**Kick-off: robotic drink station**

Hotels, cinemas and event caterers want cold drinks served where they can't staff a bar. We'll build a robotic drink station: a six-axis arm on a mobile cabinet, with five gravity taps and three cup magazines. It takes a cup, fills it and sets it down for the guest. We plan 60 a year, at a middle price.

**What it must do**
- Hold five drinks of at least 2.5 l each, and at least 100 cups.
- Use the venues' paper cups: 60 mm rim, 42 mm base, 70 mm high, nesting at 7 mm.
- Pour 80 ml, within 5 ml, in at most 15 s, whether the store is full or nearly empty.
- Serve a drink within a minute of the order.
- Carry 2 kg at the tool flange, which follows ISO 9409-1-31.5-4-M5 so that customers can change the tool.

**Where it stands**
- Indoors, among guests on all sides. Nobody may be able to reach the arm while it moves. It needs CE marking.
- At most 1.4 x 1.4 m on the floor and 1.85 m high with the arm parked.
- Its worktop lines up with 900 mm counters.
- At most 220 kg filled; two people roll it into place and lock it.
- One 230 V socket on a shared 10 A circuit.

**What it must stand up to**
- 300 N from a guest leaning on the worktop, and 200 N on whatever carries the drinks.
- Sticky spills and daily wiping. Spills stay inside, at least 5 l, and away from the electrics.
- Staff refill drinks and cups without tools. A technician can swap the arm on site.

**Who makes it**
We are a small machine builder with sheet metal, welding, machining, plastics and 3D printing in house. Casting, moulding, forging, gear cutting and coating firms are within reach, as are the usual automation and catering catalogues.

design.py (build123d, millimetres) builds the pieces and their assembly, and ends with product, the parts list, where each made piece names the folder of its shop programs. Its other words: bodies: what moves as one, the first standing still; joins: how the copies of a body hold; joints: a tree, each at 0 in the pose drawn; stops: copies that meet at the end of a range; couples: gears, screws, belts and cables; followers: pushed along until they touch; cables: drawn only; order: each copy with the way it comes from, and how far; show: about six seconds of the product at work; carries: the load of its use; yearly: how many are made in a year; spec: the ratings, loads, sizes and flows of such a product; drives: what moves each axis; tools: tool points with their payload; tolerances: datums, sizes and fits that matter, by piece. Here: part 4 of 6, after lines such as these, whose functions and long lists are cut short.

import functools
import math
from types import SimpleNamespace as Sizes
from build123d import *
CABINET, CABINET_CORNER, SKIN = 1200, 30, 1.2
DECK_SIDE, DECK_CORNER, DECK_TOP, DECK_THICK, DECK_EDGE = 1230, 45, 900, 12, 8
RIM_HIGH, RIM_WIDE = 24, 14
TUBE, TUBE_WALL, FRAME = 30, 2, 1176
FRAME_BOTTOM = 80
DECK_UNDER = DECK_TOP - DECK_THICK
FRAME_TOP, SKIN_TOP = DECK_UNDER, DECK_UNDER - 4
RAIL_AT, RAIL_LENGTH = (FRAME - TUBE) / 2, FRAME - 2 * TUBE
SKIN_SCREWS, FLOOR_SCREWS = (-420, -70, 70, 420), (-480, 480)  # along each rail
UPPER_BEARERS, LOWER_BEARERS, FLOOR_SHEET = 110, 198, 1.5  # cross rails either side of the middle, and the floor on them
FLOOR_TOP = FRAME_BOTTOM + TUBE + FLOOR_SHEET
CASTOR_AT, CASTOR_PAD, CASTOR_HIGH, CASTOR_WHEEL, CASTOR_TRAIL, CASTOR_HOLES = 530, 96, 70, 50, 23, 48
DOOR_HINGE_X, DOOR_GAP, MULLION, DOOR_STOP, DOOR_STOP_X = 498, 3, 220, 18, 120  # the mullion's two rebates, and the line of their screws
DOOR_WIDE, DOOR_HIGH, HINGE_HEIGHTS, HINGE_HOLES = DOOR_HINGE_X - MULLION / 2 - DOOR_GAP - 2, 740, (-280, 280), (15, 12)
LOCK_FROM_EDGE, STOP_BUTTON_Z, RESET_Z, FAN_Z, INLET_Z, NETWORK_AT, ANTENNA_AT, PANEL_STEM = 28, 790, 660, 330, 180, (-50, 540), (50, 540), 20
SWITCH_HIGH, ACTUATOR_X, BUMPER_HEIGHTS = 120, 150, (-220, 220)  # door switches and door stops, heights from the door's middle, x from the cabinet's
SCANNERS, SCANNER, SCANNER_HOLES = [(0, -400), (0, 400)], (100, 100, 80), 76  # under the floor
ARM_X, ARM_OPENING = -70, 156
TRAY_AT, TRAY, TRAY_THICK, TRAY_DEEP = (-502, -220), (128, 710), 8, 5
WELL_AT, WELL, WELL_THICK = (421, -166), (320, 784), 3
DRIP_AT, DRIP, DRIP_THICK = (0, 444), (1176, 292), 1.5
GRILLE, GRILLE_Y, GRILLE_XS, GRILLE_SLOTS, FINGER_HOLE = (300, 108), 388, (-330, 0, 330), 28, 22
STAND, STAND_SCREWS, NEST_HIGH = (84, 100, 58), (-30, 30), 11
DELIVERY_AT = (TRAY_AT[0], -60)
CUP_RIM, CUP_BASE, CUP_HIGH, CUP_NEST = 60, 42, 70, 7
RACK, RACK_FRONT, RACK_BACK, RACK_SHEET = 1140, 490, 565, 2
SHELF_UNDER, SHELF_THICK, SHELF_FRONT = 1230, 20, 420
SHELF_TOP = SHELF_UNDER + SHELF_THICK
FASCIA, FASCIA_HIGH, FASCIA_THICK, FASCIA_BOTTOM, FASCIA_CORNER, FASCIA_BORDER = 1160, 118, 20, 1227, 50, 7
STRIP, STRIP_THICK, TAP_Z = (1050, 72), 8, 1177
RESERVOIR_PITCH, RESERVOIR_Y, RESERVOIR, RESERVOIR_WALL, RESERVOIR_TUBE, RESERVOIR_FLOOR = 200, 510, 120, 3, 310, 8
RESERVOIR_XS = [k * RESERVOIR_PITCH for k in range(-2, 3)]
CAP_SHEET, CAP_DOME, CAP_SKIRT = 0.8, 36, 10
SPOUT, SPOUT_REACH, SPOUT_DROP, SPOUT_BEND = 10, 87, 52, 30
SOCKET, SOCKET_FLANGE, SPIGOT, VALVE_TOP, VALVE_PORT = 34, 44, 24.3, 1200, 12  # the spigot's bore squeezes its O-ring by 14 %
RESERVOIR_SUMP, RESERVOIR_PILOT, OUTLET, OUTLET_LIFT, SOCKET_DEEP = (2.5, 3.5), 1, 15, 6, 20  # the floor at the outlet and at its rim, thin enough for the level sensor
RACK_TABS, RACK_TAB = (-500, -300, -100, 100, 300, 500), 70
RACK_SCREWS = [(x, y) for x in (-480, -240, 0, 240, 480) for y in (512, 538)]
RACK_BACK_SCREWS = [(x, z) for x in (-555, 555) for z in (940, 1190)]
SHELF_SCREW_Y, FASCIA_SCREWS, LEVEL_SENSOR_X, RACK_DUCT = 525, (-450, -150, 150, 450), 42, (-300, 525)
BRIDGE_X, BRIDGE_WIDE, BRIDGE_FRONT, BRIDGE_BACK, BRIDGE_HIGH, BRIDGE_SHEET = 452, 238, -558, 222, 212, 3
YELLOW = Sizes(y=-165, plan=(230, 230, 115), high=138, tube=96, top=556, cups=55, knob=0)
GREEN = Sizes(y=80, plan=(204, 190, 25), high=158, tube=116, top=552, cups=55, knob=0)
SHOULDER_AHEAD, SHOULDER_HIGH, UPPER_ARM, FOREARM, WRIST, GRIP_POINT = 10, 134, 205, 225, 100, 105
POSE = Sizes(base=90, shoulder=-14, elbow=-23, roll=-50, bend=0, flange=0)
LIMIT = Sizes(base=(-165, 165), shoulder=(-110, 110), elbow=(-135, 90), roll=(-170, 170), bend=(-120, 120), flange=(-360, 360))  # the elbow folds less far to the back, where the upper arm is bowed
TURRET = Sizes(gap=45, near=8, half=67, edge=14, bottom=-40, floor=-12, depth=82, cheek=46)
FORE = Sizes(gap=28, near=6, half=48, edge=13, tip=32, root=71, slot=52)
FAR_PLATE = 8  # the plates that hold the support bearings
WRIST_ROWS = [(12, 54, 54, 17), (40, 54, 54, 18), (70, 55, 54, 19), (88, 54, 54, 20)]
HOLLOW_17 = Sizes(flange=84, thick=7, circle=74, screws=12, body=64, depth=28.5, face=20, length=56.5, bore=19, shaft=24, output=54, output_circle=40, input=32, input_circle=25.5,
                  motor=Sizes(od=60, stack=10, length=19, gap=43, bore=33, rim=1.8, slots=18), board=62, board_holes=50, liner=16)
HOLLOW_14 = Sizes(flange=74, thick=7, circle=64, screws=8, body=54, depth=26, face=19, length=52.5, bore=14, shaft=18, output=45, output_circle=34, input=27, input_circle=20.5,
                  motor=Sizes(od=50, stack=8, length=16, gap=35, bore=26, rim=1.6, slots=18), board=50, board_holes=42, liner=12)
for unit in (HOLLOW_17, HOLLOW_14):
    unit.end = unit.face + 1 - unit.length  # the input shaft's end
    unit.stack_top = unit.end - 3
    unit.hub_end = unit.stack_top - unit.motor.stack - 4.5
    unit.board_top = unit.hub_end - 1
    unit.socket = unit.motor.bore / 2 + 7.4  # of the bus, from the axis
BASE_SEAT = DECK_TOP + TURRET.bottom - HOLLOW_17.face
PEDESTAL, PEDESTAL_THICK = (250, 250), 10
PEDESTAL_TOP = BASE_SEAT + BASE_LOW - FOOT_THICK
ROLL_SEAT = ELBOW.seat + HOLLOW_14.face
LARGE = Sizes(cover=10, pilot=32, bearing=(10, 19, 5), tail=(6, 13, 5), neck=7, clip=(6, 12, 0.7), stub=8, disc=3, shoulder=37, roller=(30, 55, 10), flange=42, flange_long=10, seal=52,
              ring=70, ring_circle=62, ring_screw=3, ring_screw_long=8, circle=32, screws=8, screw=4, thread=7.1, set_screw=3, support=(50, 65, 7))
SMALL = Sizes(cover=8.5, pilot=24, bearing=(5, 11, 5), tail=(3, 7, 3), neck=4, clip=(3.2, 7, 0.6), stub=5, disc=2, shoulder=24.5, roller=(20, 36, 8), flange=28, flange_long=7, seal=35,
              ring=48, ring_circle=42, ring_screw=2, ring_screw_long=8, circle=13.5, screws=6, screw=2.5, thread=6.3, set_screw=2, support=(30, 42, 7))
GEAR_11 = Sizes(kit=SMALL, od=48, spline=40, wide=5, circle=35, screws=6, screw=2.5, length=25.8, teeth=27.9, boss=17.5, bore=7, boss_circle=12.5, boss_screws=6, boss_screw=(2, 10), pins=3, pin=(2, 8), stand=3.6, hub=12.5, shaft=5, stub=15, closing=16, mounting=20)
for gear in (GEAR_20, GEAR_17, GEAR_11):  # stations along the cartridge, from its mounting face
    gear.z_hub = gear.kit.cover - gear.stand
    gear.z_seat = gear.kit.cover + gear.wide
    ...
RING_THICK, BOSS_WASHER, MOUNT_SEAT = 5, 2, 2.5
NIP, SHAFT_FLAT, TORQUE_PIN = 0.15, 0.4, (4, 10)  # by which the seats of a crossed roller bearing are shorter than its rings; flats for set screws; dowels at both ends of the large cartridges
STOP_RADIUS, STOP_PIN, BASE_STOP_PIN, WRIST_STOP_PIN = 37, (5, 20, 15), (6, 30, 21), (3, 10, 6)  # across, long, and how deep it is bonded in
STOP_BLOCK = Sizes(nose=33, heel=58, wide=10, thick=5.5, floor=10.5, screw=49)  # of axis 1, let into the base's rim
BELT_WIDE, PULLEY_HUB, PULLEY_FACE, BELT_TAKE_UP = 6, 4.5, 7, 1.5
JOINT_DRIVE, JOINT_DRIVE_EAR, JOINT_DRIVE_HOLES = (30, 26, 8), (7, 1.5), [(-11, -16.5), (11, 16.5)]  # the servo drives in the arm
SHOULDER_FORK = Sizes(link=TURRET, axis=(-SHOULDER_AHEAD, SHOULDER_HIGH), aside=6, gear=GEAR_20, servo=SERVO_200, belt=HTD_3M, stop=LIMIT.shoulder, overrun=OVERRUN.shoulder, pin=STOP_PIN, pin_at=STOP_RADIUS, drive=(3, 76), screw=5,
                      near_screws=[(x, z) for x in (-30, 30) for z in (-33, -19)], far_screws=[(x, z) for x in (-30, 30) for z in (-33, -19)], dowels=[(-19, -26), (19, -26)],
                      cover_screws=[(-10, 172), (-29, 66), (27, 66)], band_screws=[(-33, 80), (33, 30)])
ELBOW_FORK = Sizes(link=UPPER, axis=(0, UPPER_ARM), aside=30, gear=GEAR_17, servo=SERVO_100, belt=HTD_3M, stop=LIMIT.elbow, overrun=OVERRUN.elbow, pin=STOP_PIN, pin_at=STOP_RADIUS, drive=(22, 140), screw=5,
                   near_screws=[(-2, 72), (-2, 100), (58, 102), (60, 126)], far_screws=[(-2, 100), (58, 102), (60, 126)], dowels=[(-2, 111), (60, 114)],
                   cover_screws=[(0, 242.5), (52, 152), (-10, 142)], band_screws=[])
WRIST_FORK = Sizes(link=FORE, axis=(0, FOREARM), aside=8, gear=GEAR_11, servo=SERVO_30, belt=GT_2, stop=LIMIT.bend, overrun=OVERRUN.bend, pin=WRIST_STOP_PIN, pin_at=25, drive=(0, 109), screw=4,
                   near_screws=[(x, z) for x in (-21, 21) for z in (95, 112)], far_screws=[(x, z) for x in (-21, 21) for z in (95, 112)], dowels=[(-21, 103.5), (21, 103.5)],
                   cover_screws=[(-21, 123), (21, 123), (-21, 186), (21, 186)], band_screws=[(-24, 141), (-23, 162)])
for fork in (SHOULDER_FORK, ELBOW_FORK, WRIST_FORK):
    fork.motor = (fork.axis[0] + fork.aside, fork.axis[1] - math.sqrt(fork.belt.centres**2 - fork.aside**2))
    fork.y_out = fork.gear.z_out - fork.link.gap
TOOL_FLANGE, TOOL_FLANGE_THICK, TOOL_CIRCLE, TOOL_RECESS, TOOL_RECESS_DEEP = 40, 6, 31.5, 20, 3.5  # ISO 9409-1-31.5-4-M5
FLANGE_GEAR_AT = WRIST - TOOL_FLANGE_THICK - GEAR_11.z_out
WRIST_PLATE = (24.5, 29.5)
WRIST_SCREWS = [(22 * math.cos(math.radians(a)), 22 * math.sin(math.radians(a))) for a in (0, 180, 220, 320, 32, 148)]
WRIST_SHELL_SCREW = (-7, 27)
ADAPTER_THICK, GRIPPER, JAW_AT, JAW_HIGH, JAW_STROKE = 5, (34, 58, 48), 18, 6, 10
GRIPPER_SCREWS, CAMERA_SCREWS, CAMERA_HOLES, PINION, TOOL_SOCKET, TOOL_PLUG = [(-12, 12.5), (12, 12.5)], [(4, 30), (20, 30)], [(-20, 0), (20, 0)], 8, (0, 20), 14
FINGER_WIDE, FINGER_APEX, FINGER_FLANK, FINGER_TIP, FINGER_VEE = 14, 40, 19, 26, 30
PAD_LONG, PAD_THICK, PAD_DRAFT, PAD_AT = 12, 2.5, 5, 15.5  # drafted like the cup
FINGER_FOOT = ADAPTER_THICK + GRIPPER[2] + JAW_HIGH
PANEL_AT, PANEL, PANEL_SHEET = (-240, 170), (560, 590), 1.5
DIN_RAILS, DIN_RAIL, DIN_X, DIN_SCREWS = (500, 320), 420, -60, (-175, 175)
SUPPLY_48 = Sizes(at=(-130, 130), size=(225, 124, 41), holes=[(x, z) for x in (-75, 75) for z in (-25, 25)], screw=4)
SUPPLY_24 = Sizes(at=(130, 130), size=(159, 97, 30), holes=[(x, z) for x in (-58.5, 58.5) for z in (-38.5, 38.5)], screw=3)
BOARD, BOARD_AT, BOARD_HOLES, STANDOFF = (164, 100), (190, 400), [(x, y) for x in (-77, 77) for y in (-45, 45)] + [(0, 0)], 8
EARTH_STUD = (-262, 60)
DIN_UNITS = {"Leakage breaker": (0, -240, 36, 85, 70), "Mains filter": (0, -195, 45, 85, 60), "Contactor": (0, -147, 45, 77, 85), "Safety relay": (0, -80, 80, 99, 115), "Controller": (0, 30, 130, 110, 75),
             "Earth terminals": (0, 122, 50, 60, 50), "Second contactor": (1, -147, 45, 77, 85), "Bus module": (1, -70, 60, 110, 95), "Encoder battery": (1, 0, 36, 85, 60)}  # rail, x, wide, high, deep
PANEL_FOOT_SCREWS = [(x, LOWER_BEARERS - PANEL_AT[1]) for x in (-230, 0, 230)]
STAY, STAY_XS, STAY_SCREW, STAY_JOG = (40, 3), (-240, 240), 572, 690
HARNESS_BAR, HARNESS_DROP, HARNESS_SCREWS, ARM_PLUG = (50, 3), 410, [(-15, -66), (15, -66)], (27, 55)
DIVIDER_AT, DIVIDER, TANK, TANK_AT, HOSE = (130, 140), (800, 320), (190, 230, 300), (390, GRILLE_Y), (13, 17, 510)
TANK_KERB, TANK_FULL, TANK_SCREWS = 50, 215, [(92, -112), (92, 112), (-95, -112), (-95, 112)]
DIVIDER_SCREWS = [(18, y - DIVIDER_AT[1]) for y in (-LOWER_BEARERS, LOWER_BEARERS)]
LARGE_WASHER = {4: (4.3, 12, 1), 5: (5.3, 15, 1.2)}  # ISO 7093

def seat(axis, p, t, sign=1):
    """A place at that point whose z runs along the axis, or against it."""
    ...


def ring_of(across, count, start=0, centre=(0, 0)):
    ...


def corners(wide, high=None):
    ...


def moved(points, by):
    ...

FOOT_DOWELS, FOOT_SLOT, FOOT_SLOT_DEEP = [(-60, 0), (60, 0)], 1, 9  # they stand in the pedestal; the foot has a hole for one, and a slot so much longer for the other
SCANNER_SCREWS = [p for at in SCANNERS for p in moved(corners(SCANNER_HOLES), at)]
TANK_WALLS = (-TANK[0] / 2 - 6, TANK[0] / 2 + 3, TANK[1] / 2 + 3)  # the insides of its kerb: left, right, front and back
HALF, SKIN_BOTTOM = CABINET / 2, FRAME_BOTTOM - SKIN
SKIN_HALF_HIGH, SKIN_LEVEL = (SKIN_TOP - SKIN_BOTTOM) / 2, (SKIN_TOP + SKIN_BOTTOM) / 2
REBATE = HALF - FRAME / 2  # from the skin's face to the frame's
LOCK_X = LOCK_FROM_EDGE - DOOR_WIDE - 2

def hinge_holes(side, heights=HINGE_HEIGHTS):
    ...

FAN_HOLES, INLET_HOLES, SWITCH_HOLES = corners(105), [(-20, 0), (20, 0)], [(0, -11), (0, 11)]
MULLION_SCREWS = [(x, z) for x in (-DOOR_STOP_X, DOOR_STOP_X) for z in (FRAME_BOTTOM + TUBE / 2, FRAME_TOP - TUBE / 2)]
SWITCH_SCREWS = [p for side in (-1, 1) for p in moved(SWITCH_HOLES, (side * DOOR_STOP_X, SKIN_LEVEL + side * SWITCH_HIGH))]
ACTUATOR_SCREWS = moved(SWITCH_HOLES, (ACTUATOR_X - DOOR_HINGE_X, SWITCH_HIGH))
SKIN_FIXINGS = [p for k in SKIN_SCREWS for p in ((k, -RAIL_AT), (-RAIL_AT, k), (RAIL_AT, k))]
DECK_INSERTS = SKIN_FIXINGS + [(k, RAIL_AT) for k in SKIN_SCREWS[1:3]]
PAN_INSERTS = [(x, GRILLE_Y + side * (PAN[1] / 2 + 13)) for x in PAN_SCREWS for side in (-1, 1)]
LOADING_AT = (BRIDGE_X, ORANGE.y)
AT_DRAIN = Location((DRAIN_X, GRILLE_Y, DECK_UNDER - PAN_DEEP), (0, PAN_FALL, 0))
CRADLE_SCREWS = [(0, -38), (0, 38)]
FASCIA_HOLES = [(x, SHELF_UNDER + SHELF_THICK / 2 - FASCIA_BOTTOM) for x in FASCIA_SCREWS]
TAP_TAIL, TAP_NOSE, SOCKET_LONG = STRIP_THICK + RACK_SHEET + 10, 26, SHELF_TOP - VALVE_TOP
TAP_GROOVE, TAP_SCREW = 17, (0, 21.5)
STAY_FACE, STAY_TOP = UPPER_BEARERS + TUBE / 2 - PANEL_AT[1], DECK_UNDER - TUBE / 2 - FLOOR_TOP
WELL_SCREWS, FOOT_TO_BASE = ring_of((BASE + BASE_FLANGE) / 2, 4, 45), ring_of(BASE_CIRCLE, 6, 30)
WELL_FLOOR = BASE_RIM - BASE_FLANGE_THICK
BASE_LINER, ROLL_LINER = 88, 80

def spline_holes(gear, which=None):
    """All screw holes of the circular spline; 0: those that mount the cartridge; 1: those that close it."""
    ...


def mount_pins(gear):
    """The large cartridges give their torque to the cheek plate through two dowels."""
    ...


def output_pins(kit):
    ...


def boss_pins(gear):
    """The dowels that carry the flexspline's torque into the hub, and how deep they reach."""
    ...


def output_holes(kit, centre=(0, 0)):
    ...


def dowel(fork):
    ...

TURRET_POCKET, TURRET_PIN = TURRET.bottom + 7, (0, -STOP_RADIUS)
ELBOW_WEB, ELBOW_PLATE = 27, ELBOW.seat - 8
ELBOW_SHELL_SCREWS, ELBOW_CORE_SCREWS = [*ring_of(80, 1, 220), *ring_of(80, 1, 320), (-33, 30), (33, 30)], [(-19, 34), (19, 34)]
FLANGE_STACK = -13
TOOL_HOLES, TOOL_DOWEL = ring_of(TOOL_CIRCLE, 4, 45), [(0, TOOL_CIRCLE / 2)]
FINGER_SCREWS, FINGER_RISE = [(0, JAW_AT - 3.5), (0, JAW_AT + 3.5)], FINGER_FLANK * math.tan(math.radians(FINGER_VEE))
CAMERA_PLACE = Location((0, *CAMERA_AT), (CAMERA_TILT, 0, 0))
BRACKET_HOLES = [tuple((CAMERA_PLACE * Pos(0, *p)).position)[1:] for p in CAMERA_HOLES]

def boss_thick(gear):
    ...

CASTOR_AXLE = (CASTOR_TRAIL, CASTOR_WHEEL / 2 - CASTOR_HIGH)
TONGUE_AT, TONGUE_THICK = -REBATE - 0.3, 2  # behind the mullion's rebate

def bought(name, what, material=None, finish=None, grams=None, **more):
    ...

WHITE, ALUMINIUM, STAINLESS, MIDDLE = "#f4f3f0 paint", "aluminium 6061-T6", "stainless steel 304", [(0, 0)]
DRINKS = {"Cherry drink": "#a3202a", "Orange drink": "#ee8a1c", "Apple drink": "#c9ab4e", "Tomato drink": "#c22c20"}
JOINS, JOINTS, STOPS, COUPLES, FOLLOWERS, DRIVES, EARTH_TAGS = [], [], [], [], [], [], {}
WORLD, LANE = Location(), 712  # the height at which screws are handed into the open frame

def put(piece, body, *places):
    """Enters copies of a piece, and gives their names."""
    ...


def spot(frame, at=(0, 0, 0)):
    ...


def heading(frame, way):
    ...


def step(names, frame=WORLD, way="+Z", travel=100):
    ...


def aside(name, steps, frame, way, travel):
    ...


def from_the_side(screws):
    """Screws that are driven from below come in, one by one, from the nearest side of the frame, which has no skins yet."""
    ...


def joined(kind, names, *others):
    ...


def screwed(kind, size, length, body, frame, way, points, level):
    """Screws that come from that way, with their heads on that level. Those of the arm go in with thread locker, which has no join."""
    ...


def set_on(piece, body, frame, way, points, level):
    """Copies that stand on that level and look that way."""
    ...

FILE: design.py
def dowelled(size, length, body, frame, way, points, level, host):
    """Pins pressed into host, down to that level. They are m6 in H7, drawn at their nominal size."""
    piece = f"Dowel {size}x{length}"
    bought(piece, f"ISO2338 {size}x{length}")
    return step(joined("press", set_on(piece, body, frame, way, points, level), host), frame, way, length + 2)


def stop_pin(pin, body, frame, way, at, level, host):
    """A hardened pin, set into host with retaining compound."""
    return step(joined("glue", set_on(f"Stop pin {pin[0]}x{pin[1]}", body, frame, way, [at], level), host), frame, way, pin[1] + 2)


def clinched(size, body, frame, way, points, level, host):
    """Nuts pressed into a sheet, whose metal flows into their undercut; that is not drawn."""
    return step(joined("press", set_on(f"Clinch nut M{size}", body, frame, way, points, level), host), frame, way, 6)


def through_the_deck(size, points):
    """Screws from below, on washers that spread their load over the acrylic."""
    washers = step(set_on(f"Large washer M{size}", "station", WORLD, "-Z", points, DECK_UNDER))
    return from_the_side(washers) + from_the_side(screwed("Button", size, 18, "station", WORLD, "-Z", points, DECK_UNDER - LARGE_WASHER[size][2]))


def earth_joint(host, body, at):
    EARTH_TAGS[host] = (body, at * Pos(14, 0, 0.8))
    return [step(put(piece, body, at * Pos(0, 0, z)), at, "+Z", 15) for piece, z in (("Earth tag", 0), ("Earth washer", 0.8), ("Earth nut", 1.3))]


def earthed(host, body, at):
    """A stud welded to the inside before coating, for the earth wire of that piece."""
    return [step(joined("weld", put("Weld stud", body, at), host), at, "+Z", 15), *earth_joint(host, body, at * Pos(0, 0, 1))]


def set_screws(size, length, body, frame, z, shaft):
    """Onto the two flats of a shaft."""
    return [screwed("Set", size, length, body, frame, "+" + axis, [(0, z)], shaft / 2 - SHAFT_FLAT + length) for axis in "XY"]


def hinge(name, on, moves, frame, way="+Z", **more):
    JOINTS.append({"name": name, "type": "hinge", "on": on, "moves": moves, "at": spot(frame), "axis": heading(frame, way), **more})


def axis_range(name):
    return [end - getattr(POSE, name) for end in getattr(LIMIT, name)]


# The frames of the links. Each has z along the link and y along the axis of its fork.
AT_BASE = Pos(ARM_X, 0, BASE_SEAT)
AT_TURRET = Location((ARM_X, 0, DECK_TOP), (0, 0, POSE.base - 90))
AT_UPPER = AT_TURRET * Location((-SHOULDER_AHEAD, 0, SHOULDER_HIGH), (0, POSE.shoulder, 0))
AT_ELBOW = AT_UPPER * Location((0, 0, UPPER_ARM), (0, POSE.elbow, 0))
AT_FORE = AT_ELBOW * Rot(0, 0, POSE.roll)
AT_WRIST = AT_FORE * Location((0, 0, FOREARM), (0, POSE.bend, 0))
AT_HAND = AT_WRIST * Location((0, 0, WRIST), (0, 0, POSE.flange))
hinge("base", "station", "turret", AT_TURRET, range=axis_range("base"))
hinge("shoulder", "turret", "upper arm", AT_UPPER, "+Y", range=axis_range("shoulder"))
hinge("elbow", "upper arm", "elbow", AT_ELBOW, "+Y", range=axis_range("elbow"))
hinge("roll", "elbow", "forearm", AT_FORE, range=axis_range("roll"))
hinge("bend", "forearm", "wrist", AT_WRIST, "+Y", range=axis_range("bend"))
hinge("flange", "wrist", "hand", AT_HAND, range=axis_range("flange"))
RATINGS = {"base": (24, 54, 120), "shoulder": (40, 82, 120), "elbow": (24, 54, 150), "roll": (7.8, 28, 180), "bend": (5, 11, 180), "flange": (3.5, 8.3, 300)}


def driven(name, by, brake=False):
    DRIVES.append({"joint": name, "by": by, **dict(zip(("rated", "peak", "speed"), RATINGS[name])), "brake": brake})


def frameless(name, body, at, housing, hub):
    """Bonds a stator into its housing and a rotor onto its hub."""
    stator = joined("glue", put(f"{name.title()} stator", body, at), housing) + put(f"{name.title()} windings", body, at)
    rotor = joined("glue", put(f"{name.title()} rotor", f"{name} input", at), hub)
    driven(name, [stator[0], rotor[0]])
    return stator, rotor


def hollow_drive(name, unit, body, output_body, at, output_at, housing, ratio):
    """A hollow reducer with its motor and encoder, into a housing."""
    title, spinning = name.title(), f"{name} input"
    parts = put(f"{title} reducer housing", body, at) + put(f"{title} reducer output", output_body, output_at * Rot(0, 0, 180 / unit.screws)) + put(f"{title} reducer input", spinning, at)
    hub = put(f"{title} rotor hub", spinning, at)
    stator, rotor = frameless(name, body, at * Pos(0, 0, unit.stack_top - unit.motor.stack), housing, hub[0])
    code = joined("glue", put(f"{title} encoder ring", spinning, at * Pos(0, 0, unit.hub_end)), hub[0])
    hinge(spinning, body, spinning, at)
    COUPLES.append({"follows": spinning, "drive": name, "ratio": ratio, "between": [parts[2], parts[1]], "unit": True})
    return [step(stator, at, "-Z", 50), step(parts, at, "+Z", 60), screwed("Cap", 3, 14, body, at, "+Z", ring_of(unit.circle, unit.screws), unit.thick),
            *aside(f"{name} rotor", [step(hub), step(rotor, at, "-Z", 25), step(code, at, "-Z", 10)], at, "-Z", 50),
            screwed("Cap", 3, unit.motor.stack + 12, spinning, at, "-Z", ring_of(unit.input_circle, 6), unit.hub_end),
            step(put(f"{title} encoder board", body, at * Pos(0, 0, unit.board_top)), at, "-Z", 30), screwed("Cap", 2, 6, body, at, "-Z", corners(unit.board_holes), unit.board_top - 1.6)]


def bearing(name, outer_body, inner_body, at):
    return put(f"{name} outer ring", outer_body, at) + put(f"{name} inner ring", inner_body, at)

def cartridge(name, gear, size, body, output_body, at, output_at, ratio, cover_piece, clock=0):
    """A cup set with its bearings and input shaft, whose flats are turned by clock. Gives the steps, and the names of cover and shaft."""
    kit, title, spinning, input_at = gear.kit, name.title(), f"{name} input", at * Rot(0, 0, clock)
    kind = "Large" if kit is LARGE else "Small"
    housing, cover = put(f"Gear housing {size}", body, at), put(cover_piece, body, at)
    hub, shaft = put(f"Output hub {size}", output_body, output_at), put(f"Input shaft {size}", spinning, input_at)
    roller = bearing(f"{kind} crossed roller", body, output_body, at * Pos(0, 0, gear.z_roller))
    front, tail = bearing(f"{kind} input bearing", body, spinning, at * Pos(0, 0, -1)), bearing(f"{kind} tail bearing", output_body, spinning, at * Pos(0, 0, gear.z_roller + 1.5))
    ring = put(f"{kind} bearing ring", body, at * Pos(0, 0, gear.z_ring))
    seal = joined("press", put(f"{kind} lip seal", body, at * Pos(0, 0, gear.z_ring + 1)), ring[0])
    JOINS.extend([[front[0], cover[0], "glue"], [tail[1], shaft[0], "glue"]])  # anaerobic retaining compound
    JOINS.extend([[front[1], shaft[0], "press"], [tail[0], hub[0], "press"]])
    flexspline, generator = put(f"{title} flexspline", output_body, output_at), put(f"{title} wave generator", spinning, input_at)
    hinge(spinning, body, spinning, at)
    COUPLES.append({"follows": spinning, "drive": name, "ratio": ratio, "between": generator + flexspline, "unit": True})
    grub, washer = 5 if kit is LARGE else 3, gear.z_cup - boss_thick(gear) - BOSS_WASHER
    clip = joined("snap", put(f"{kind} clip", spinning, at * Pos(0, 0, gear.z_seat)), shaft[0])
    hub_steps = [step(hub), step(tail, at, "-Z", 15), dowelled(*gear.pin, output_body, output_at, "-Z", *boss_pins(gear), hub[0])]  # on the press, while an anvil reaches its back
    closing = [step(cover, at, "-Z", 40)]
    if kit is LARGE:
        hub_steps.append(dowelled(*TORQUE_PIN, output_body, output_at, "+Z", output_pins(kit), gear.z_out - TORQUE_PIN[1] / 2, hub[0]))
        closing = aside(f"{name} cover", [step(cover), dowelled(*TORQUE_PIN, body, at, "-Z", mount_pins(gear), TORQUE_PIN[1] / 2, cover[0])], at, "-Z", 40)
    steps = [step(housing), step(roller, at, "+Z", 20), *aside(f"{name} hub", hub_steps, at, "+Z", 25), *aside(f"{name} seal", [step(ring), step(seal, at, "+Z", 10)], at, "+Z", 20),
             screwed("Cap", kit.ring_screw, kit.ring_screw_long, body, at, "+Z", ring_of(kit.ring_circle, 6, 30), gear.z_ring + RING_THICK - kit.ring_screw - 0.1),
             step(put(f"Clamp disc {size}", output_body, output_at), at, "-Z", 50), step(flexspline, at, "-Z", 50),
             step(put(f"Washer ring {size}", output_body, output_at * Pos(0, 0, washer)), at, "-Z", 50),
             screwed("Cap", *gear.boss_screw, output_body, output_at, "-Z", ring_of(gear.boss_circle, gear.boss_screws), washer),
             step(put(f"{title} circular spline", body, at), at, "-Z", 20),
             *aside(f"{name} shaft", [step(shaft), step(generator, at, "+Z", 60), step(clip, at, "+X", 35), *set_screws(kit.set_screw, grub, spinning, input_at, gear.z_hub + gear.stand / 2, gear.shaft), step(front, at, "-Z", 30)], at, "-Z", 60),
             *closing, screwed("Cap", gear.screw, gear.closing, body, at, "-Z", spline_holes(gear, None if name == "flange" else 1), gear.screw + 0.3)]
    return steps, cover[0], shaft[0]


def fork_drive(name, fork, size, title, body, frame, next_body, next_frame, core, next_core):
    """The drive of a forked joint. Gives the steps that fit its cartridge to the next link's core, those before that link goes in, and those after."""
    link, gear, servo, belt, kit = fork.link, fork.gear, fork.servo, fork.belt, fork.gear.kit
    axis_at, near, far, motor_body = frame * seat("Y", fork.axis, -link.gap), -link.gap - link.near, link.gap + FAR_PLATE, f"{name} motor"
    lean = math.degrees(math.atan2(fork.axis[1] - fork.motor[1], -fork.aside))
    inside, _, _ = cartridge(name, gear, size, body, next_body, axis_at, next_frame * seat("Y", (0, 0), -link.gap), -100, f"Input cover {size}", 270 - lean)
    pulley_at = [frame * seat("Y", p, near + PULLEY_HUB - 1, -1) * Rot(0, 0, lean) for p in (fork.motor, fork.axis)]
    pulleys, grubs = [], []
    for at, kind, bore, turning in zip(pulley_at, ("Pulley", "Open pulley"), (servo.shaft, kit.stub), (motor_body, f"{name} input")):
        pulleys += put(f"{kind} {belt.teeth}T bore {bore}", turning, at)
        grubs.append([step(pulleys[-1:], frame, "-Y", 20), *set_screws(3, 4, turning, at, PULLEY_HUB / 2, bore)])
    motor_at = frame * seat("Y", fork.motor, -link.gap, -1)
    motor = [put(f"{name.title()} {part}", owner, motor_at * Rot(0, 0, turn))[0] for part, owner, turn in (("motor", body, 0), ("motor rotor", motor_body, lean), ("brake", body, 0), ("encoder", body, 0))]
    loop = put(f"Belt {2 * belt.centres + belt.teeth * belt.pitch}", body, pulley_at[0] * Pos(0, 0, PULLEY_HUB + 1 + PULLEY_FACE / 2))
    hinge(motor_body, body, motor_body, motor_at, "-Z")
    COUPLES.append({"follows": motor_body, "drive": f"{name} input", "between": pulleys, "belt": loop[0]})
    driven(name, motor[:2], True)
    floor = fork.y_out + (6 if kit is LARGE else 2.8)
    reducer = [*aside(f"{name} cartridge", inside + grubs[1], next_frame, "-Y", 90), screwed("Cap", kit.screw, 12 if kit is LARGE else 8, next_body, next_frame, "+Y", output_holes(kit), floor),
               stop_pin(fork.pin, next_body, next_frame, "+Y", (0, -fork.pin_at), link.gap - 1 - fork.pin[2], next_core)]
    pins = [dowelled(dowel(fork), 12, body, frame, way, fork.dowels, int(way[0] + "1") * (link.gap - 6), core) for way in ("-Y", "+Y")]
    long = {5: 16, 4: 12}[fork.screw]
    plate = put(f"{title} far plate", body, frame)
    support = bearing(f"{'Large' if kit is LARGE else 'Small'} support bearing", body, next_body, frame * seat("Y", fork.axis, link.gap))
    JOINS.extend([[support[0], plate[0], "glue"], [support[1], next_core, "glue"]])  # the inner ring with a weak compound, so that the plate pulls off for a change of motor
    before = [*pins, step(put(f"{title} near plate", body, frame), frame, "-Y", 30), screwed("Button", fork.screw, long, body, frame, "-Y", fork.near_screws, near)]
    if fork.band_screws:
        before.append(screwed("Tapping", 2.9, 16, body, frame, "-Y", fork.band_screws, near))
    before += [*aside(f"{name} motor", [step(motor), *grubs[0]], frame, "+Y", 140), screwed("Button", servo.screw, 12 if servo.screw < 5 else 14, body, frame, "-Y", moved(servo.holes, fork.motor), near)]
    after = [screwed("Cap", gear.screw, gear.mounting, body, axis_at, "-Z", spline_holes(gear, 0), -MOUNT_SEAT),
             *aside(f"{name} far plate", [step(plate), step(support, frame, "-Y", 12)], frame, "+Y", 30), screwed("Button", fork.screw, long + 2 * (fork.screw == 4), body, frame, "+Y", fork.far_screws, far),
             step(put("Servo drive" if kit is LARGE else "Wrist drive", body, frame * Pos(fork.drive[0], far, fork.drive[1])), frame, "+Y", 20),
             screwed("Button", 3, 6, body, frame, "+Y", moved(JOINT_DRIVE_HOLES, fork.drive), far + JOINT_DRIVE_EAR[1]),
             {"put": loop, "in_place": "wound"}]  # laid round the motor's pulley, slid onto the open one, then tightened by sliding the motor
    for side, way, level in (("near", "-Y", near - 3), ("far", "+Y", far + 3)):
        after += [step(put(f"{title} {side} cover", body, frame), frame, way, 40), screwed("Button", 3, 8, body, frame, way, fork.cover_screws, level)]
    return reducer, before, after


def hand_steps():
    """The tool flange and the gripper."""
    at, x, body = AT_HAND, GRIPPER[0] / 2, "hand"
    flange_plate = put("Tool flange", body, at)
    jaws = [("jaw", at), ("other jaw", at * Rot(0, 0, 180))]
    gripper = put("Gripper body", body, at) + put("Gripper pinion", "gripper pinion", at) + [put("Gripper jaw", name, frame)[0] for name, frame in jaws]
    steps = [*aside("tool flange", [step(flange_plate), dowelled(5, 10, body, at, "+Z", TOOL_DOWEL, -6, flange_plate[0])], at, "+Z", 15),
             screwed("Countersunk", 2.5, 8, body, at, "+Z", output_holes(SMALL), -TOOL_RECESS_DEEP),
             step(put("Gripper adapter", body, at), at, "+Z", 15), screwed("Countersunk", 5, 10, body, at, "+Z", TOOL_HOLES, ADAPTER_THICK), step(gripper, at, "+Z", 30),
             screwed("Button", 3, 8, body, at, "+X", GRIPPER_SCREWS, x + 4),
             step(set_on("Tool plug", body, at, "-Y", [TOOL_SOCKET], -GRIPPER[1] / 2), at, "-Y", 20)]
    for name, frame in jaws:
        JOINTS.append({"name": name, "type": "slide", "on": body, "moves": name, "at": spot(frame, (0, JAW_AT, FINGER_FOOT)), "axis": heading(frame, "-Y"), "range": [0, JAW_STROKE]})
        finger = put("Finger", name, frame)
        pads = [frame * Location((0, FINGER_APEX, GRIP_POINT), (90 + k * FINGER_VEE, 0, 0)) * Location((0, k * PAD_AT, 0), (0, 0, 0 if name == "jaw" else 180)) for k in (-1, 1)]
        steps += [step(finger, at, "+Z", 20), screwed("Button", 3, 10, name, frame, "+Z", FINGER_SCREWS, FINGER_FOOT + 6),
                  *[step(joined("glue", put("Finger pad", name, place), finger[0]), place, "+Z", 10) for place in pads]]
    hinge("gripper pinion", body, "gripper pinion", at, "-Z")
    feed = math.pi * PINION / 360
    COUPLES.append({"follows": "gripper pinion", "drive": "jaw", "ratio": 1 / feed, "between": gripper[1:3], "unit": True})
    COUPLES.append({"follows": "other jaw", "drive": "gripper pinion", "ratio": feed, "between": [gripper[3], gripper[1]], "unit": True})
    DRIVES.append({"joint": "jaw", "by": gripper[:2], "rated": 30, "peak": 30, "speed": 40})
    side = at * Pos(-x, 0, 0)
    return steps + [*aside("camera", [step(put("Camera bracket", body, side)), step(put("Camera", body, side * CAMERA_PLACE), at, "+X", 20), screwed("Button", 3, 8, body, side, "-X", BRACKET_HOLES, -3)], at, "-X", 40),
                    screwed("Button", 3, 8, body, side, "-X", CAMERA_SCREWS, -3)]


def arm_steps():
    base, floor = put("Base housing", "station", AT_BASE), put("Turret floor", "turret", AT_TURRET)
    upper, elbow, fore, wrist = put("Upper arm core", "upper arm", AT_UPPER), put("Elbow core", "elbow", AT_ELBOW), put("Forearm core", "forearm", AT_FORE), put("Wrist core", "wrist", AT_WRIST)

    gear_at = AT_WRIST * Pos(0, 0, FLANGE_GEAR_AT)
    last, motor_housing, shaft = cartridge("flange", GEAR_11, 11, "wrist", "hand", gear_at, AT_HAND * Pos(0, 0, FLANGE_GEAR_AT - WRIST), -50, "Flange motor housing")
    hub = joined("glue", put("Flange rotor hub", "flange input", gear_at), shaft)
    stator, rotor = frameless("flange", "wrist", gear_at * Pos(0, 0, FLANGE_STACK), motor_housing, hub[0])
    magnet = joined("glue", put("Flange encoder magnet", "flange input", gear_at * Pos(0, 0, -17.5)), hub[0])
    last += [step(stator, AT_WRIST, "-Z", 30), *aside("flange rotor", [step(hub), step(rotor, AT_WRIST, "-Z", 20), step(magnet, AT_WRIST, "-Z", 8)], AT_WRIST, "-Z", 30)]

    shoulder = fork_drive("shoulder", SHOULDER_FORK, 20, "Turret", "turret", AT_TURRET, "upper arm", AT_UPPER, floor[0], upper[0])
    knee = fork_drive("elbow", ELBOW_FORK, 17, "Upper arm", "upper arm", AT_UPPER, "elbow", AT_ELBOW, upper[0], elbow[0])
    bend = fork_drive("bend", WRIST_FORK, 11, "Forearm", "forearm", AT_FORE, "wrist", AT_WRIST, fore[0], wrist[0])

    side = WRIST_ROWS[0][1] / 2
    guide = joined("glue", set_on("Wrist cable guide", "wrist", AT_WRIST, "+Y", MIDDLE, FORE.gap + SMALL.support[2]), wrist[0])
    wrist_steps = [step(wrist), step(joined("glue", put("Flange encoder board", "wrist", AT_WRIST * Pos(0, 0, WRIST_PLATE[1] - 3.6)), wrist[0]), AT_WRIST, "+Z", 10), *aside("flange drive", last, AT_WRIST, "+Z", 20),
                   screwed("Cap", 2, 10, "wrist", AT_WRIST, "-Z", WRIST_SCREWS, WRIST_PLATE[0]), *bend[0], step(guide, AT_WRIST, "+Y", 12), step(put("Wrist shell", "wrist", AT_WRIST), AT_WRIST, "+Z", 100),
                   *[screwed("Button", 2.5, 6, "wrist", AT_WRIST, way, [WRIST_SHELL_SCREW], int(way[0] + "1") * side) for way in ("-X", "+X")]]

    roll_at, flipped = AT_FORE * seat("Z", (0, 0), ROLL_SEAT, -1), AT_ELBOW * seat("Z", (0, 0), ROLL_SEAT, -1)
    roll_steps = [step(fore), *hollow_drive("roll", HOLLOW_14, "forearm", "elbow", roll_at, flipped, fore[0], 100)]
    elbow_steps = [step(elbow), step(joined("glue", put("Roll liner", "elbow", AT_ELBOW * Pos(0, 0, ELBOW_PLATE)), elbow[0]), AT_ELBOW, "+Z", 20), *aside("roll drive", roll_steps, AT_ELBOW, "+Z", 100),
                   screwed("Cap", 3, 12, "elbow", AT_ELBOW, "-Z", ring_of(HOLLOW_14.output_circle, 8, 22.5), ELBOW_PLATE), *knee[0],
                   step(put("Elbow far cover", "elbow", AT_ELBOW), AT_ELBOW, "+Y", 60), screwed("Button", 3, 10, "elbow", AT_ELBOW, "+Y", ELBOW_CORE_SCREWS, ELBOW_WEB + 3),
                   step(put("Elbow near cover", "elbow", AT_ELBOW), AT_ELBOW, "-Y", 70), screwed("Tapping", 2.9, 13, "elbow", AT_ELBOW, "+Y", ELBOW_SHELL_SCREWS, 3)]
    upper_steps = [step(upper), *shoulder[0], step(put("Upper arm band", "upper arm", AT_UPPER), AT_UPPER, "+Y", 110),
                   step(joined("glue", put("Upper arm root cover", "upper arm", AT_UPPER), "Upper arm band-1"), AT_UPPER, "-Y", 30)]

    foot_at, halves = Pos(ARM_X, 0, PEDESTAL_TOP), (("far", AT_TURRET), ("near", AT_TURRET * Rot(0, 0, 180)))
    foot = put("Base foot", "station", foot_at)
    liner = joined("glue", put("Base liner", "turret", AT_TURRET * Pos(0, 0, TURRET_POCKET - BASE_LINER)), floor[0])
    return [step(base), *hollow_drive("base", HOLLOW_17, "station", "turret", AT_BASE, AT_TURRET * Pos(0, 0, BASE_SEAT - DECK_TOP), base[0], -100),
            step(put("Stop block", "station", AT_BASE * Pos(0, 0, STOP_BLOCK.floor)), travel=20), screwed("Button", 5, 16, "station", AT_BASE, "+Z", [(STOP_BLOCK.screw, 0)], STOP_BLOCK.floor + STOP_BLOCK.thick),
            *aside("turret floor", [step(floor), step(liner, WORLD, "-Z", 20), stop_pin(BASE_STOP_PIN, "turret", AT_TURRET, "-Z", TURRET_PIN, TURRET.bottom + BASE_STOP_PIN[2], floor[0])], WORLD, "+Z", 130),
            screwed("Cap", 3, 12, "turret", AT_TURRET, "+Z", ring_of(HOLLOW_17.output_circle, 12, 15), TURRET_POCKET),
            step(put("Turret band", "turret", AT_TURRET), AT_TURRET, "+Y", 100), *shoulder[1], *aside("upper arm", upper_steps, AT_TURRET, "+Y", 130), *shoulder[2],
            *knee[1], *aside("elbow", elbow_steps, AT_UPPER, "+Y", 140), *knee[2],
            step(put("Forearm band", "forearm", AT_FORE), AT_FORE, "+Z", 110), *bend[1], *aside("wrist", wrist_steps, AT_FORE, "+Y", 90), *bend[2], *hand_steps(),
            *[step(joined("glue", put("Turret skirt", "turret", at), f"Turret {side} cover-1"), at, "+Y", 90) for side, at in halves],  # with silicone, which seals them
            step(put("Arm well", "station", AT_BASE * Pos(0, 0, WELL_FLOOR - 2)), WORLD, "-Z", 140), screwed("Button", 3, 8, "station", AT_BASE, "-Z", WELL_SCREWS, WELL_FLOOR - 2),
            step(foot, WORLD, "-Z", 30), screwed("Cap", 5, 16, "station", foot_at, "-Z", FOOT_TO_BASE, 6)]


AT_ARM_SOCKET, AT_TANK = Pos(ARM_X, 0, PEDESTAL_TOP - PEDESTAL_THICK - HARNESS_DROP), Pos(*TANK_AT, FLOOR_TOP)


def frame_steps():
    """The welded frame (MIG fillets), with its castors and floor."""
    quarters, low, high = [Rot(0, 0, 90 * k) for k in range(4)], FRAME_BOTTOM + TUBE / 2, FRAME_TOP - TUBE / 2
    upright = lambda p, z: Location((*p, z), (0, 90, 0))
    posts = put("Post", "station", *[q * upright((RAIL_AT, -RAIL_AT), (FRAME_TOP + FRAME_BOTTOM) / 2) for q in quarters])
    bottom, top = [put(piece, "station", *[q * Pos(0, -RAIL_AT, z) for q in quarters]) for piece, z in (("Bottom rail", low), ("Top rail", high))]
    lower = joined("weld", put("Lower cross rail", "station", *[Pos(0, y, low) for y in (-LOWER_BEARERS, LOWER_BEARERS)]), *bottom[1::2])
    upper = joined("weld", put("Upper cross rail", "station", *[Pos(0, y, DECK_UNDER - TUBE / 2) for y in (-UPPER_BEARERS, UPPER_BEARERS)]), *top[1::2])
    tray = joined("weld", put("Tray rail", "station", Pos(TRAY_AT[0], -(RAIL_AT + UPPER_BEARERS) / 2, DECK_UNDER - TUBE / 2) * Rot(0, 0, 90)), top[0], upper[0])
    plate = put("Pedestal plate", "station", Pos(ARM_X, 0, PEDESTAL_TOP))
    hangers = joined("weld", put("Hanger", "station", *[upright(p, (DECK_UNDER - TUBE + PEDESTAL_TOP) / 2) for p in moved(corners(2 * UPPER_BEARERS), (ARM_X, 0))]), plate[0])
    pads = put("Castor pad", "station", *[q * Pos(CASTOR_AT, -CASTOR_AT, CASTOR_HIGH) for q in quarters])
    for k in range(4):
        joined("weld", [bottom[k], top[k]], posts[k], posts[k - 1])
        joined("weld", [pads[k]], bottom[k], bottom[(k + 1) % 4])
        joined("weld", [hangers[k]], upper[k % 2])
    steps = [step(posts), *[step(rails, WORLD, "-Z", 60) for rails in (bottom[::2], bottom[1::2], lower, pads)], *[step(rails, WORLD, "+Z", 60) for rails in (top[::2], top[1::2], upper, tray)],
             step(hangers, WORLD, "-Z", 60), step(plate, WORLD, "-Z", 30), dowelled(6, 16, "station", Pos(ARM_X, 0, PEDESTAL_TOP), "+Z", FOOT_DOWELS, -8, plate[0]),
             *earthed(upper[1], "station", seat("Y", (150, DECK_UNDER - TUBE / 2), UPPER_BEARERS + TUBE / 2))]
    under = Pos(ARM_X, 0, PEDESTAL_TOP - PEDESTAL_THICK)
    bar = [step(put("Harness bar", "station", under)), step(put("Arm socket", "station", AT_ARM_SOCKET), travel=30), step(set_on("Arm socket nut", "station", AT_ARM_SOCKET, "-Z", MIDDLE, -HARNESS_BAR[1]), WORLD, "-Z", 20)]
    steps += [{"group": "harness bar", "steps": bar}, {"put": ["@harness bar"], "path": [[0, 0, -10], [0, -CABINET, 0]]}, screwed("Button", 4, 10, "station", under, "-Z", HARNESS_SCREWS, -HARNESS_BAR[1])]
    for k, p in enumerate(corners(2 * CASTOR_AT), 1):
        at = Pos(*p, CASTOR_HIGH)
        axle = at * seat("Y", CASTOR_AXLE, 0)
        steps += [step(put("Castor plate", "station", at) + put("Castor fork", f"fork {k}", at) + put("Castor wheel", f"wheel {k}", axle), WORLD, "-Z", 30), screwed("Cap", 6, 12, "station", at, "-Z", corners(CASTOR_HOLES), -2)]
        hinge(f"swivel {k}", "station", f"fork {k}", at)
        hinge(f"wheel {k}", f"fork {k}", f"wheel {k}", axle)
    divider_at, gauge, wall = Pos(*DIVIDER_AT, FLOOR_TOP), [(0, TANK_FULL)], TANK_WALLS[0]
    kerb = [step(put("Tank kerb", "station", AT_TANK)), step(set_on("Level sensor", "station", AT_TANK, "-X", gauge, -TANK[0] / 2 - 0.5), WORLD, "-X", 40),
            step(set_on("Sensor nut", "station", AT_TANK, "-X", gauge, wall - FLOOR_SHEET), WORLD, "-X", 40), step(set_on("Sensor nut", "station", AT_TANK, "+X", gauge, wall), WORLD, "+X", 15)]
    return steps + [step(put("Floor pan", "station", Pos(0, 0, FLOOR_TOP)), WORLD, "+Y", 1250), screwed("Tapping", 4.2, 13, "station", WORLD, "+Z", [(x, y) for x in FLOOR_SCREWS for y in (-RAIL_AT, RAIL_AT)], FLOOR_TOP),
                    step(put("Divider", "station", divider_at), WORLD, "+Y", 900), screwed("Tapping", 4.2, 13, "station", divider_at, "+Z", DIVIDER_SCREWS, FLOOR_SHEET),
                    *aside("tank kerb", kerb, WORLD, "+Z", 800), screwed("Tapping", 4.2, 13, "station", AT_TANK, "+Z", TANK_SCREWS, FLOOR_SHEET),
                    step(set_on("Scanner", "station", WORLD, "+Z", SCANNERS, FLOOR_TOP - FLOOR_SHEET), WORLD, "-Z", 60), screwed("Button", 5, 8, "station", WORLD, "+Z", SCANNER_SCREWS, FLOOR_TOP)]


AT_PANEL = Pos(*PANEL_AT, FLOOR_TOP)
AT_BOARD = AT_PANEL * seat("Y", BOARD_AT, STANDOFF - PANEL_SHEET)


def electrical_steps():
    at, body = AT_PANEL, "station"
    plate, rails = put("Electrical plate", body, at), put("DIN rail", body, *[at * Pos(DIN_X, 0, z) for z in DIN_RAILS])
    posts = joined("press", put("Standoff", body, *[at * seat("Y", p, -PANEL_SHEET) for p in moved(BOARD_HOLES, BOARD_AT)]), plate[0])
    rail_screws, stay_screws = [(DIN_X + x, z) for x in DIN_SCREWS for z in DIN_RAILS], [(x, STAY_SCREW) for x in STAY_XS]
    steps = [step(plate), step(posts, at, "-Y", 15), clinched(4, body, at, "-Y", rail_screws + stay_screws, -PANEL_SHEET, plate[0]), step(rails, at, "+Y", 20), screwed("Button", 4, 6, body, at, "+Y", rail_screws, 1)]
    steps += [step(joined("clamp", put(name, body, at * Pos(x, 0, DIN_RAILS[rail])), rails[rail]), at, "-X", 450) for name, (rail, x, *_) in reversed(DIN_UNITS.items())]
    earth = at * seat("Y", EARTH_STUD, 0)
    steps += [step(joined("press", put("Earth stud", body, earth * Pos(0, 0, -PANEL_SHEET)), plate[0]), at, "-Y", 15), *earth_joint(plate[0], body, earth)]
    for name, supply in (("Supply 48 V", SUPPLY_48), ("Supply 24 V", SUPPLY_24)):
        steps += [step(put(name, body, at * Pos(supply.at[0], 0, supply.at[1])), at, "+Y", 20), screwed("Button", supply.screw, supply.screw + 2, body, at, "-Y", moved(supply.holes, supply.at), -PANEL_SHEET)]
    steps += [step(put("Station board", body, AT_BOARD), at, "+Y", 20), screwed("Button", 3, 6, body, AT_BOARD, "+Z", BOARD_HOLES, 1.6)]
    return [{"group": "electrics", "steps": steps}, {"put": ["@electrics"], "path": [[0, 0, 15], [0, 500, 0]]}, screwed("Tapping", 4.2, 13, body, at, "+Z", PANEL_FOOT_SCREWS, PANEL_SHEET),
            step(put("Plate stay", body, *[at * Pos(x, 0, 0) for x in STAY_XS]), travel=260), screwed("Button", 4, 8, body, at, "+Y", stay_screws, STAY[1]),
            screwed("Tapping", 4.2, 13, body, at, "+Y", [(x, STAY_TOP) for x in STAY_XS], STAY_FACE + STAY[1]),
            step(joined("rests", put("Waste tank", body, AT_TANK * Pos(0, 0, FLOOR_SHEET)), "Tank kerb-1"), travel=800)]


def rear_at(z, x=0):
    return seat("Y", (x, z), HALF)


AT_SIDE_STOP = seat("X", (TRAY_AT[1], STOP_BUTTON_Z), -HALF, -1)


def button(name, at):
    return [step(put(f"{name} button", "station", at), at, "+Z", 30), step(put(f"{name} contacts", "station", at), at, "-Z", 30)]


def mullion_steps():
    body, inside, rebate = "station", HALF - SKIN, FRAME / 2
    mullion, inlet_screws = put("Rear panel", body, Pos(0, 0, SKIN_LEVEL)), moved(INLET_HOLES, (0, INLET_Z))
    steps = [step(mullion), clinched(3, body, WORLD, "-Y", inlet_screws, inside, mullion[0]), *earthed(mullion[0], body, seat("Y", (50, INLET_Z), inside, -1)), *button("Stop", rear_at(STOP_BUTTON_Z)), *button("Reset", rear_at(RESET_Z))]
    for name, at in (("Network socket", NETWORK_AT), ("Antenna", ANTENNA_AT)):
        steps += [step(set_on(name, body, WORLD, "+Y", [at], HALF), WORLD, "+Y", 30), step(set_on("Panel nut", body, WORLD, "-Y", [at], inside), WORLD, "-Y", 30)]
    steps += [step(put("Inlet", body, seat("Y", (0, INLET_Z), HALF) * Rot(0, 0, 180)), WORLD, "+Y", 40), screwed("Button", 3, 6, body, WORLD, "+Y", inlet_screws, HALF + 3),
              step(put("Fan", body, seat("Y", (0, FAN_Z), inside, -1)), WORLD, "-Y", 30), screwed("Button", 4, 12, body, WORLD, "+Y", moved(FAN_HOLES, (0, FAN_Z)), HALF),
              step(put("Door switch", body, *[Location((side * DOOR_STOP_X, rebate, SKIN_LEVEL + side * SWITCH_HIGH), (0, 90 - 90 * side, 0)) for side in (-1, 1)]), WORLD, "-Y", 20),
              screwed("Button", 3, 6, body, WORLD, "+Y", SWITCH_SCREWS, rebate + SKIN)]
    return [*aside("rear panel", steps, WORLD, "+Y", 80), screwed("Tapping", 4.2, 13, body, WORLD, "+Y", MULLION_SCREWS, rebate + SKIN)]


def skin_steps():
    """Last but for the doors: each panel is brought up to the frame, and lifted behind the deck's rim."""
    at, body, inside = Pos(0, 0, SKIN_LEVEL), "station", HALF - SKIN
    hung = lambda name, steps, out: [{"group": name, "steps": steps}, {"put": [f"@{name}"], "path": [[0, 0, 2 - RIM_HIGH], out]}]
    front = put("Front panel", body, at)
    steps = hung("front panel", [step(front), *earthed(front[0], body, seat("Y", (76, 560), -inside))], [0, -80, 0])
    for piece, side in (("Side panel", 1), ("Delivery panel", -1)):
        panel, place = put(piece, body, at), at * Rot(0, 90 - 90 * side, 0)
        fittings = [clinched(3, body, place, "-Y", moved(hinge_holes(1), (DOOR_HINGE_X, 0)), inside, panel[0]), *earthed(panel[0], body, place * seat("Y", (530, 0), inside, -1))]
        steps += hung(piece.lower(), [step(panel), *fittings, *(button("Stop", AT_SIDE_STOP) if side < 0 else [])], [130 * side, 0, 0])
    return [*steps, screwed("Tapping", 4.2, 13, body, WORLD, "-Z", SKIN_FIXINGS, SKIN_BOTTOM)]


def door_steps():
    steps = []
    for name, turn in (("right door", 0), ("left door", 180)):
        at = Location((0, HALF, SKIN_LEVEL), (0, turn, 0)) * Pos(DOOR_HINGE_X, 0, 0)
        lock_at, leaves = at * seat("Y", (LOCK_X, 0), 0), [at * Pos(0, 0, z) for z in HINGE_HEIGHTS]
        hinge(name, "station", name, at * Pos(0, 3.5, 0), "-Z", range=[0, 168], after={f"{name} lock": 90})
        lock = put("Lock body", name, lock_at) + put("Lock barrel", f"{name} lock", lock_at)
        hinge(f"{name} lock", name, f"{name} lock", lock_at, range=[0, 90], holds_by=lock)
        leaf = put("Door", name, at)
        door = [step(leaf), clinched(3, name, at, "-Y", hinge_holes(-1), -SKIN, leaf[0]), *earthed(leaf[0], name, at * seat("Y", (-60, 0), -SKIN, -1))]
        door += [step(put("Hinge frame leaf", "station", place) + put("Hinge door leaf", name, place), at, "+Y", 20) for place in leaves] + [screwed("Button", 3, 6, name, at, "+Y", hinge_holes(-1), 2)]
        door += [step(lock, at, "+Y", 30), step(set_on("Lock nut", name, lock_at, "-Z", MIDDLE, -SKIN), at, "-Y", 20), step(put("Lock tongue", f"{name} lock", lock_at), at, "-Y", 10),
                 screwed("Button", 4, 8, f"{name} lock", lock_at, "-Z", MIDDLE, TONGUE_AT - TONGUE_THICK)]
        bumpers = joined("glue", set_on("Door bumper", name, at, "-Y", [(DOOR_STOP_X + 1 - DOOR_HINGE_X, z) for z in BUMPER_HEIGHTS], -SKIN), leaf[0])
        STOPS.append({"joint": name, "at": 0, "between": [bumpers[0], "Rear panel-1"]})
        door += [step(bumpers, at, "-Y", 15), step(put("Door magnet", name, at * Pos(ACTUATOR_X - DOOR_HINGE_X, -SKIN, SWITCH_HIGH)), at, "-Y", 15), screwed("Button", 3, 6, name, at, "+Y", ACTUATOR_SCREWS, 0)]
        hooked = {"at": spot(at, (MULLION / 2 + DOOR_STOP - DOOR_HINGE_X, -REBATE, 0)), "axis": heading(at, "+Z"), "angle": 4}  # its tongue goes behind the mullion first
        steps += [{"group": name, "steps": door}, {"put": [f"@{name}"], "turn": hooked, "path": [[16 * v for v in heading(at, "+X")], [0, 80, 0]]},
                  screwed("Button", 3, 6, "station", at, "+Y", hinge_holes(1), 2)]
    return steps

def deck_steps():
    body, top = "station", Pos(0, 0, DECK_TOP)
    deck = put("Deck", body, top)
    rims = joined("glue", put("Rim strip", body, *[Location((0, 0, DECK_UNDER), (0, 0, 90 * k)) for k in range(4)]), deck[0])
    spill_rim = joined("glue", put("Spill rim", body, *[top * Rot(0, 0, 90 * k) for k in range(4)]), deck[0])
    inserts = joined("press", put("Insert", body, *[seat("Z", p, DECK_UNDER, -1) for p in DECK_INSERTS + PAN_INSERTS]), deck[0])
    insets = joined("glue", put("Delivery tray", body, top * Pos(*TRAY_AT, 0)) + put("Well plate", body, top * Pos(*WELL_AT, 0)) + put("Drip plate", body, top * Pos(*DRIP_AT, 0)), deck[0])
    mats = joined("glue", put("Cup seat", body, *[top * Pos(BRIDGE_X, m.y, -WELL_THICK) for m in (YELLOW, GREEN)]), deck[0])
    gasket, pan = joined("glue", put("Well gasket", body, top * Pos(ARM_X, 0, 0)), deck[0]), put("Drip pan", body, AT_DRAIN)
    drain = joined("weld", put("Drain", body, AT_DRAIN), pan[0])
    hose = joined("press", put("Drain hose", body, AT_DRAIN * Pos(0, 0, -8)), drain[0])  # stretched over barbs that are not drawn
    pan = [step(pan), step(drain, AT_DRAIN, "-Z", 20), step(hose, AT_DRAIN, "-Z", 25), step(joined("clamp", put("Hose clip", body, AT_DRAIN * Pos(0, 0, -22)), hose[0]), AT_DRAIN, "-Z", HOSE[2])]
    steps = [step(deck), step(rims[::2], WORLD, "-Z", 30), step(rims[1::2], WORLD, "-Z", 30), step(inserts, WORLD, "-Z", 10), step(insets, travel=20), step(mats + gasket, travel=10), step(spill_rim[::2], travel=10), step(spill_rim[1::2], travel=10),
             *aside("drip pan", pan, WORLD, "-Z", 50), screwed("Button", 4, 6, body, WORLD, "-Z", PAN_INSERTS, DECK_UNDER - 1)]
    for at, level, bed in ((DELIVERY_AT, DECK_TOP - TRAY_DEEP, insets[0]), (LOADING_AT, DECK_TOP, insets[1])):
        at = Pos(*at, level)  # bedded in silicone, which keeps spills from its screw holes
        cradle = put("Cup cradle", body, at * Pos(0, 0, STAND[2]))
        steps += [step(joined("glue", put("Cup stand", body, at), bed), travel=20), screwed("Tapping", 4.2, 25, body, at, "-Z", [(0, y) for y in STAND_SCREWS], DECK_UNDER - level),
                  step(cradle, travel=20), screwed("Tapping", 2.9, 9.5, body, at, "+Z", CRADLE_SCREWS, STAND[2] + 1.5), step(joined("glue", put("Cup nest", body, at * Pos(0, 0, STAND[2] + 1.5)), cradle[0]), travel=20)]
    return [*aside("deck", steps, WORLD, "+Z", 620), *from_the_side(screwed("Button", 4, 6, body, WORLD, "-Z", DECK_INSERTS, FRAME_TOP - TUBE_WALL))]


def rack_steps():
    body, strip_y = "station", RACK_FRONT - STRIP_THICK
    shelf, fascia_at = put("Rack shelf", body, Pos(0, 0, SHELF_UNDER)), seat("Y", (0, FASCIA_BOTTOM), SHELF_FRONT, -1)
    inserts = joined("press", put("Shelf insert", body, *[fascia_at * Pos(*p, 0) for p in FASCIA_HOLES]), shelf[0])
    fascia = put("Fascia", body, fascia_at)
    wall = joined("glue", put("Rack wall", body, Pos(0, RACK_FRONT, DECK_TOP)), "Drip plate-1")  # bedded in silicone, which seals foot, plate and deck round duct and screws
    shelf_screws, sensors = [(x, SHELF_SCREW_Y) for x in RACK_TABS], [(x + LEVEL_SENSOR_X, RESERVOIR_Y) for x in RESERVOIR_XS]
    ports, taps = [(x, RESERVOIR_Y) for x in RESERVOIR_XS], [(x, TAP_Z) for x in RESERVOIR_XS]
    sockets = set_on("Reservoir socket", body, WORLD, "+Z", ports, SHELF_TOP)
    pins = [joined("press", set_on("Socket pin", body, WORLD, "+Z", [port], SHELF_TOP - SOCKET_DEEP), socket)[0] for port, socket in zip(ports, sockets)]
    steps = [step(wall), clinched(4, body, WORLD, "+Z", RACK_SCREWS, DECK_TOP + RACK_SHEET, wall[0]), clinched(4, body, WORLD, "-Z", shelf_screws, SHELF_UNDER - RACK_SHEET, wall[0]),
             clinched(4, body, WORLD, "-Y", RACK_BACK_SCREWS, RACK_BACK - 1 - RACK_SHEET, wall[0]),
             step(joined("snap", put("Cable bush 18x2", body, Pos(*RACK_DUCT, DECK_TOP + RACK_SHEET)), wall[0]), travel=10),
             step(joined("glue", put("Duct collar", body, Pos(*RACK_DUCT, DECK_TOP + RACK_SHEET)), wall[0]), travel=10), step(shelf, travel=30), screwed("Cap", 4, 16, body, WORLD, "+Z", shelf_screws, SHELF_UNDER + 12),
             *[step([set_on(part, body, WORLD, "+Z", [port], TAP_Z)[0] for part in ("Valve", "Flow meter")], WORLD, "+Y", 90) for port in ports], step(set_on("Port seal", body, WORLD, "+Z", ports, VALVE_TOP - VALVE_PORT), travel=70),
             step(set_on("Port seal", body, WORLD, "-Y", taps, RACK_FRONT + RACK_SHEET + VALVE_PORT), WORLD, "-Y", 100),
             step(set_on("Socket seal", body, WORLD, "+Z", ports, SHELF_TOP - 6), travel=20), step(sockets, travel=70), step(pins, travel=30),
             step(set_on("Level sensor", body, WORLD, "-Z", sensors, SHELF_TOP - 0.5), WORLD, "-Z", 30), step(set_on("Sensor nut", body, WORLD, "-Z", sensors, SHELF_UNDER), WORLD, "-Z", 25),
             step(put("Tap strip", body, seat("Y", (0, TAP_Z), RACK_FRONT, -1)), WORLD, "-Y", 110), step(set_on("Tap shank", body, WORLD, "-Y", taps, strip_y), WORLD, "-Y", 90),
             step(set_on("Spout seal", body, WORLD, "-Y", taps, strip_y - TAP_GROOVE), WORLD, "-Y", 60), step(set_on("Tap spout", body, WORLD, "+Z", [(x, strip_y - TAP_NOSE + 12) for x in RESERVOIR_XS], TAP_Z), WORLD, "-Y", 60),
             screwed("Set", 3, 6, body, WORLD, "-Z", [(x, strip_y - TAP_SCREW[1]) for x in RESERVOIR_XS], TAP_Z - SPOUT / 2 - 6)]
    steps += [step(inserts, WORLD, "-Y", 12), step(fascia, WORLD, "-Y", 30), screwed("Cap", 4, 18, body, fascia_at, "+Z", FASCIA_HOLES, 11.5),
              step(joined("glue", put("Fascia panel", body, fascia_at * Pos(0, 0, FASCIA_THICK - 3)), fascia[0]), WORLD, "-Y", 10),
              step(put("Rack back", body, Pos(0, RACK_BACK, DECK_TOP)), WORLD, "+Y", 30), screwed("Button", 4, 6, body, WORLD, "+Y", RACK_BACK_SCREWS, RACK_BACK)]
    steps = [*aside("rack", steps, WORLD, "+Z", 100), *through_the_deck(4, RACK_SCREWS)]
    for k, x in enumerate(RESERVOIR_XS):
        at = Pos(x, RESERVOIR_Y, SHELF_TOP)
        base = joined("rests", put("Reservoir base", body, at), shelf[0])
        wall = joined("glue", put("Reservoir tube", body, at * Pos(0, 0, RESERVOIR_FLOOR)), base[0])
        outlet = joined("glue", put("Outlet body", body, at), base[0]) + put("Outlet poppet", body, at)
        steps += aside(f"reservoir {k + 1}", [step(base), step(outlet, travel=30), step(wall, travel=20), step(put("Reservoir seal", body, at * Pos(0, 0, -10.7)), WORLD, "-Z", 15)], WORLD, "+Z", 110)
        steps += [step(joined("rests", put(drink, body, at), base[0]), travel=RESERVOIR_TUBE) for drink in list(DRINKS)[k : k + 1]]
        steps.append(step(joined("rests", put("Reservoir cap", body, at * seat("Z", (0, 0), RESERVOIR_FLOOR + RESERVOIR_TUBE + CAP_DOME, -1)), wall[0]), travel=30))
    return steps + [step(joined("rests", put("Drip grille", body, *[Pos(x, GRILLE_Y, DECK_TOP - DRIP_THICK) for x in GRILLE_XS]), "Deck-1"), travel=20)]


def magazine_at(magazine):
    return Pos(BRIDGE_X, magazine.y, DECK_TOP + BRIDGE_HIGH)


ON_SEAT = DECK_TOP - WELL_THICK + 1
CUP_LANDINGS = {"Orange": DECK_TOP + STAND[2] + 1.5, "Yellow": ON_SEAT + CUP_NEST, "Green": ON_SEAT}  # where a freed cup stops if the gripper isn't there: on the cradle, in the cup below, on the seat
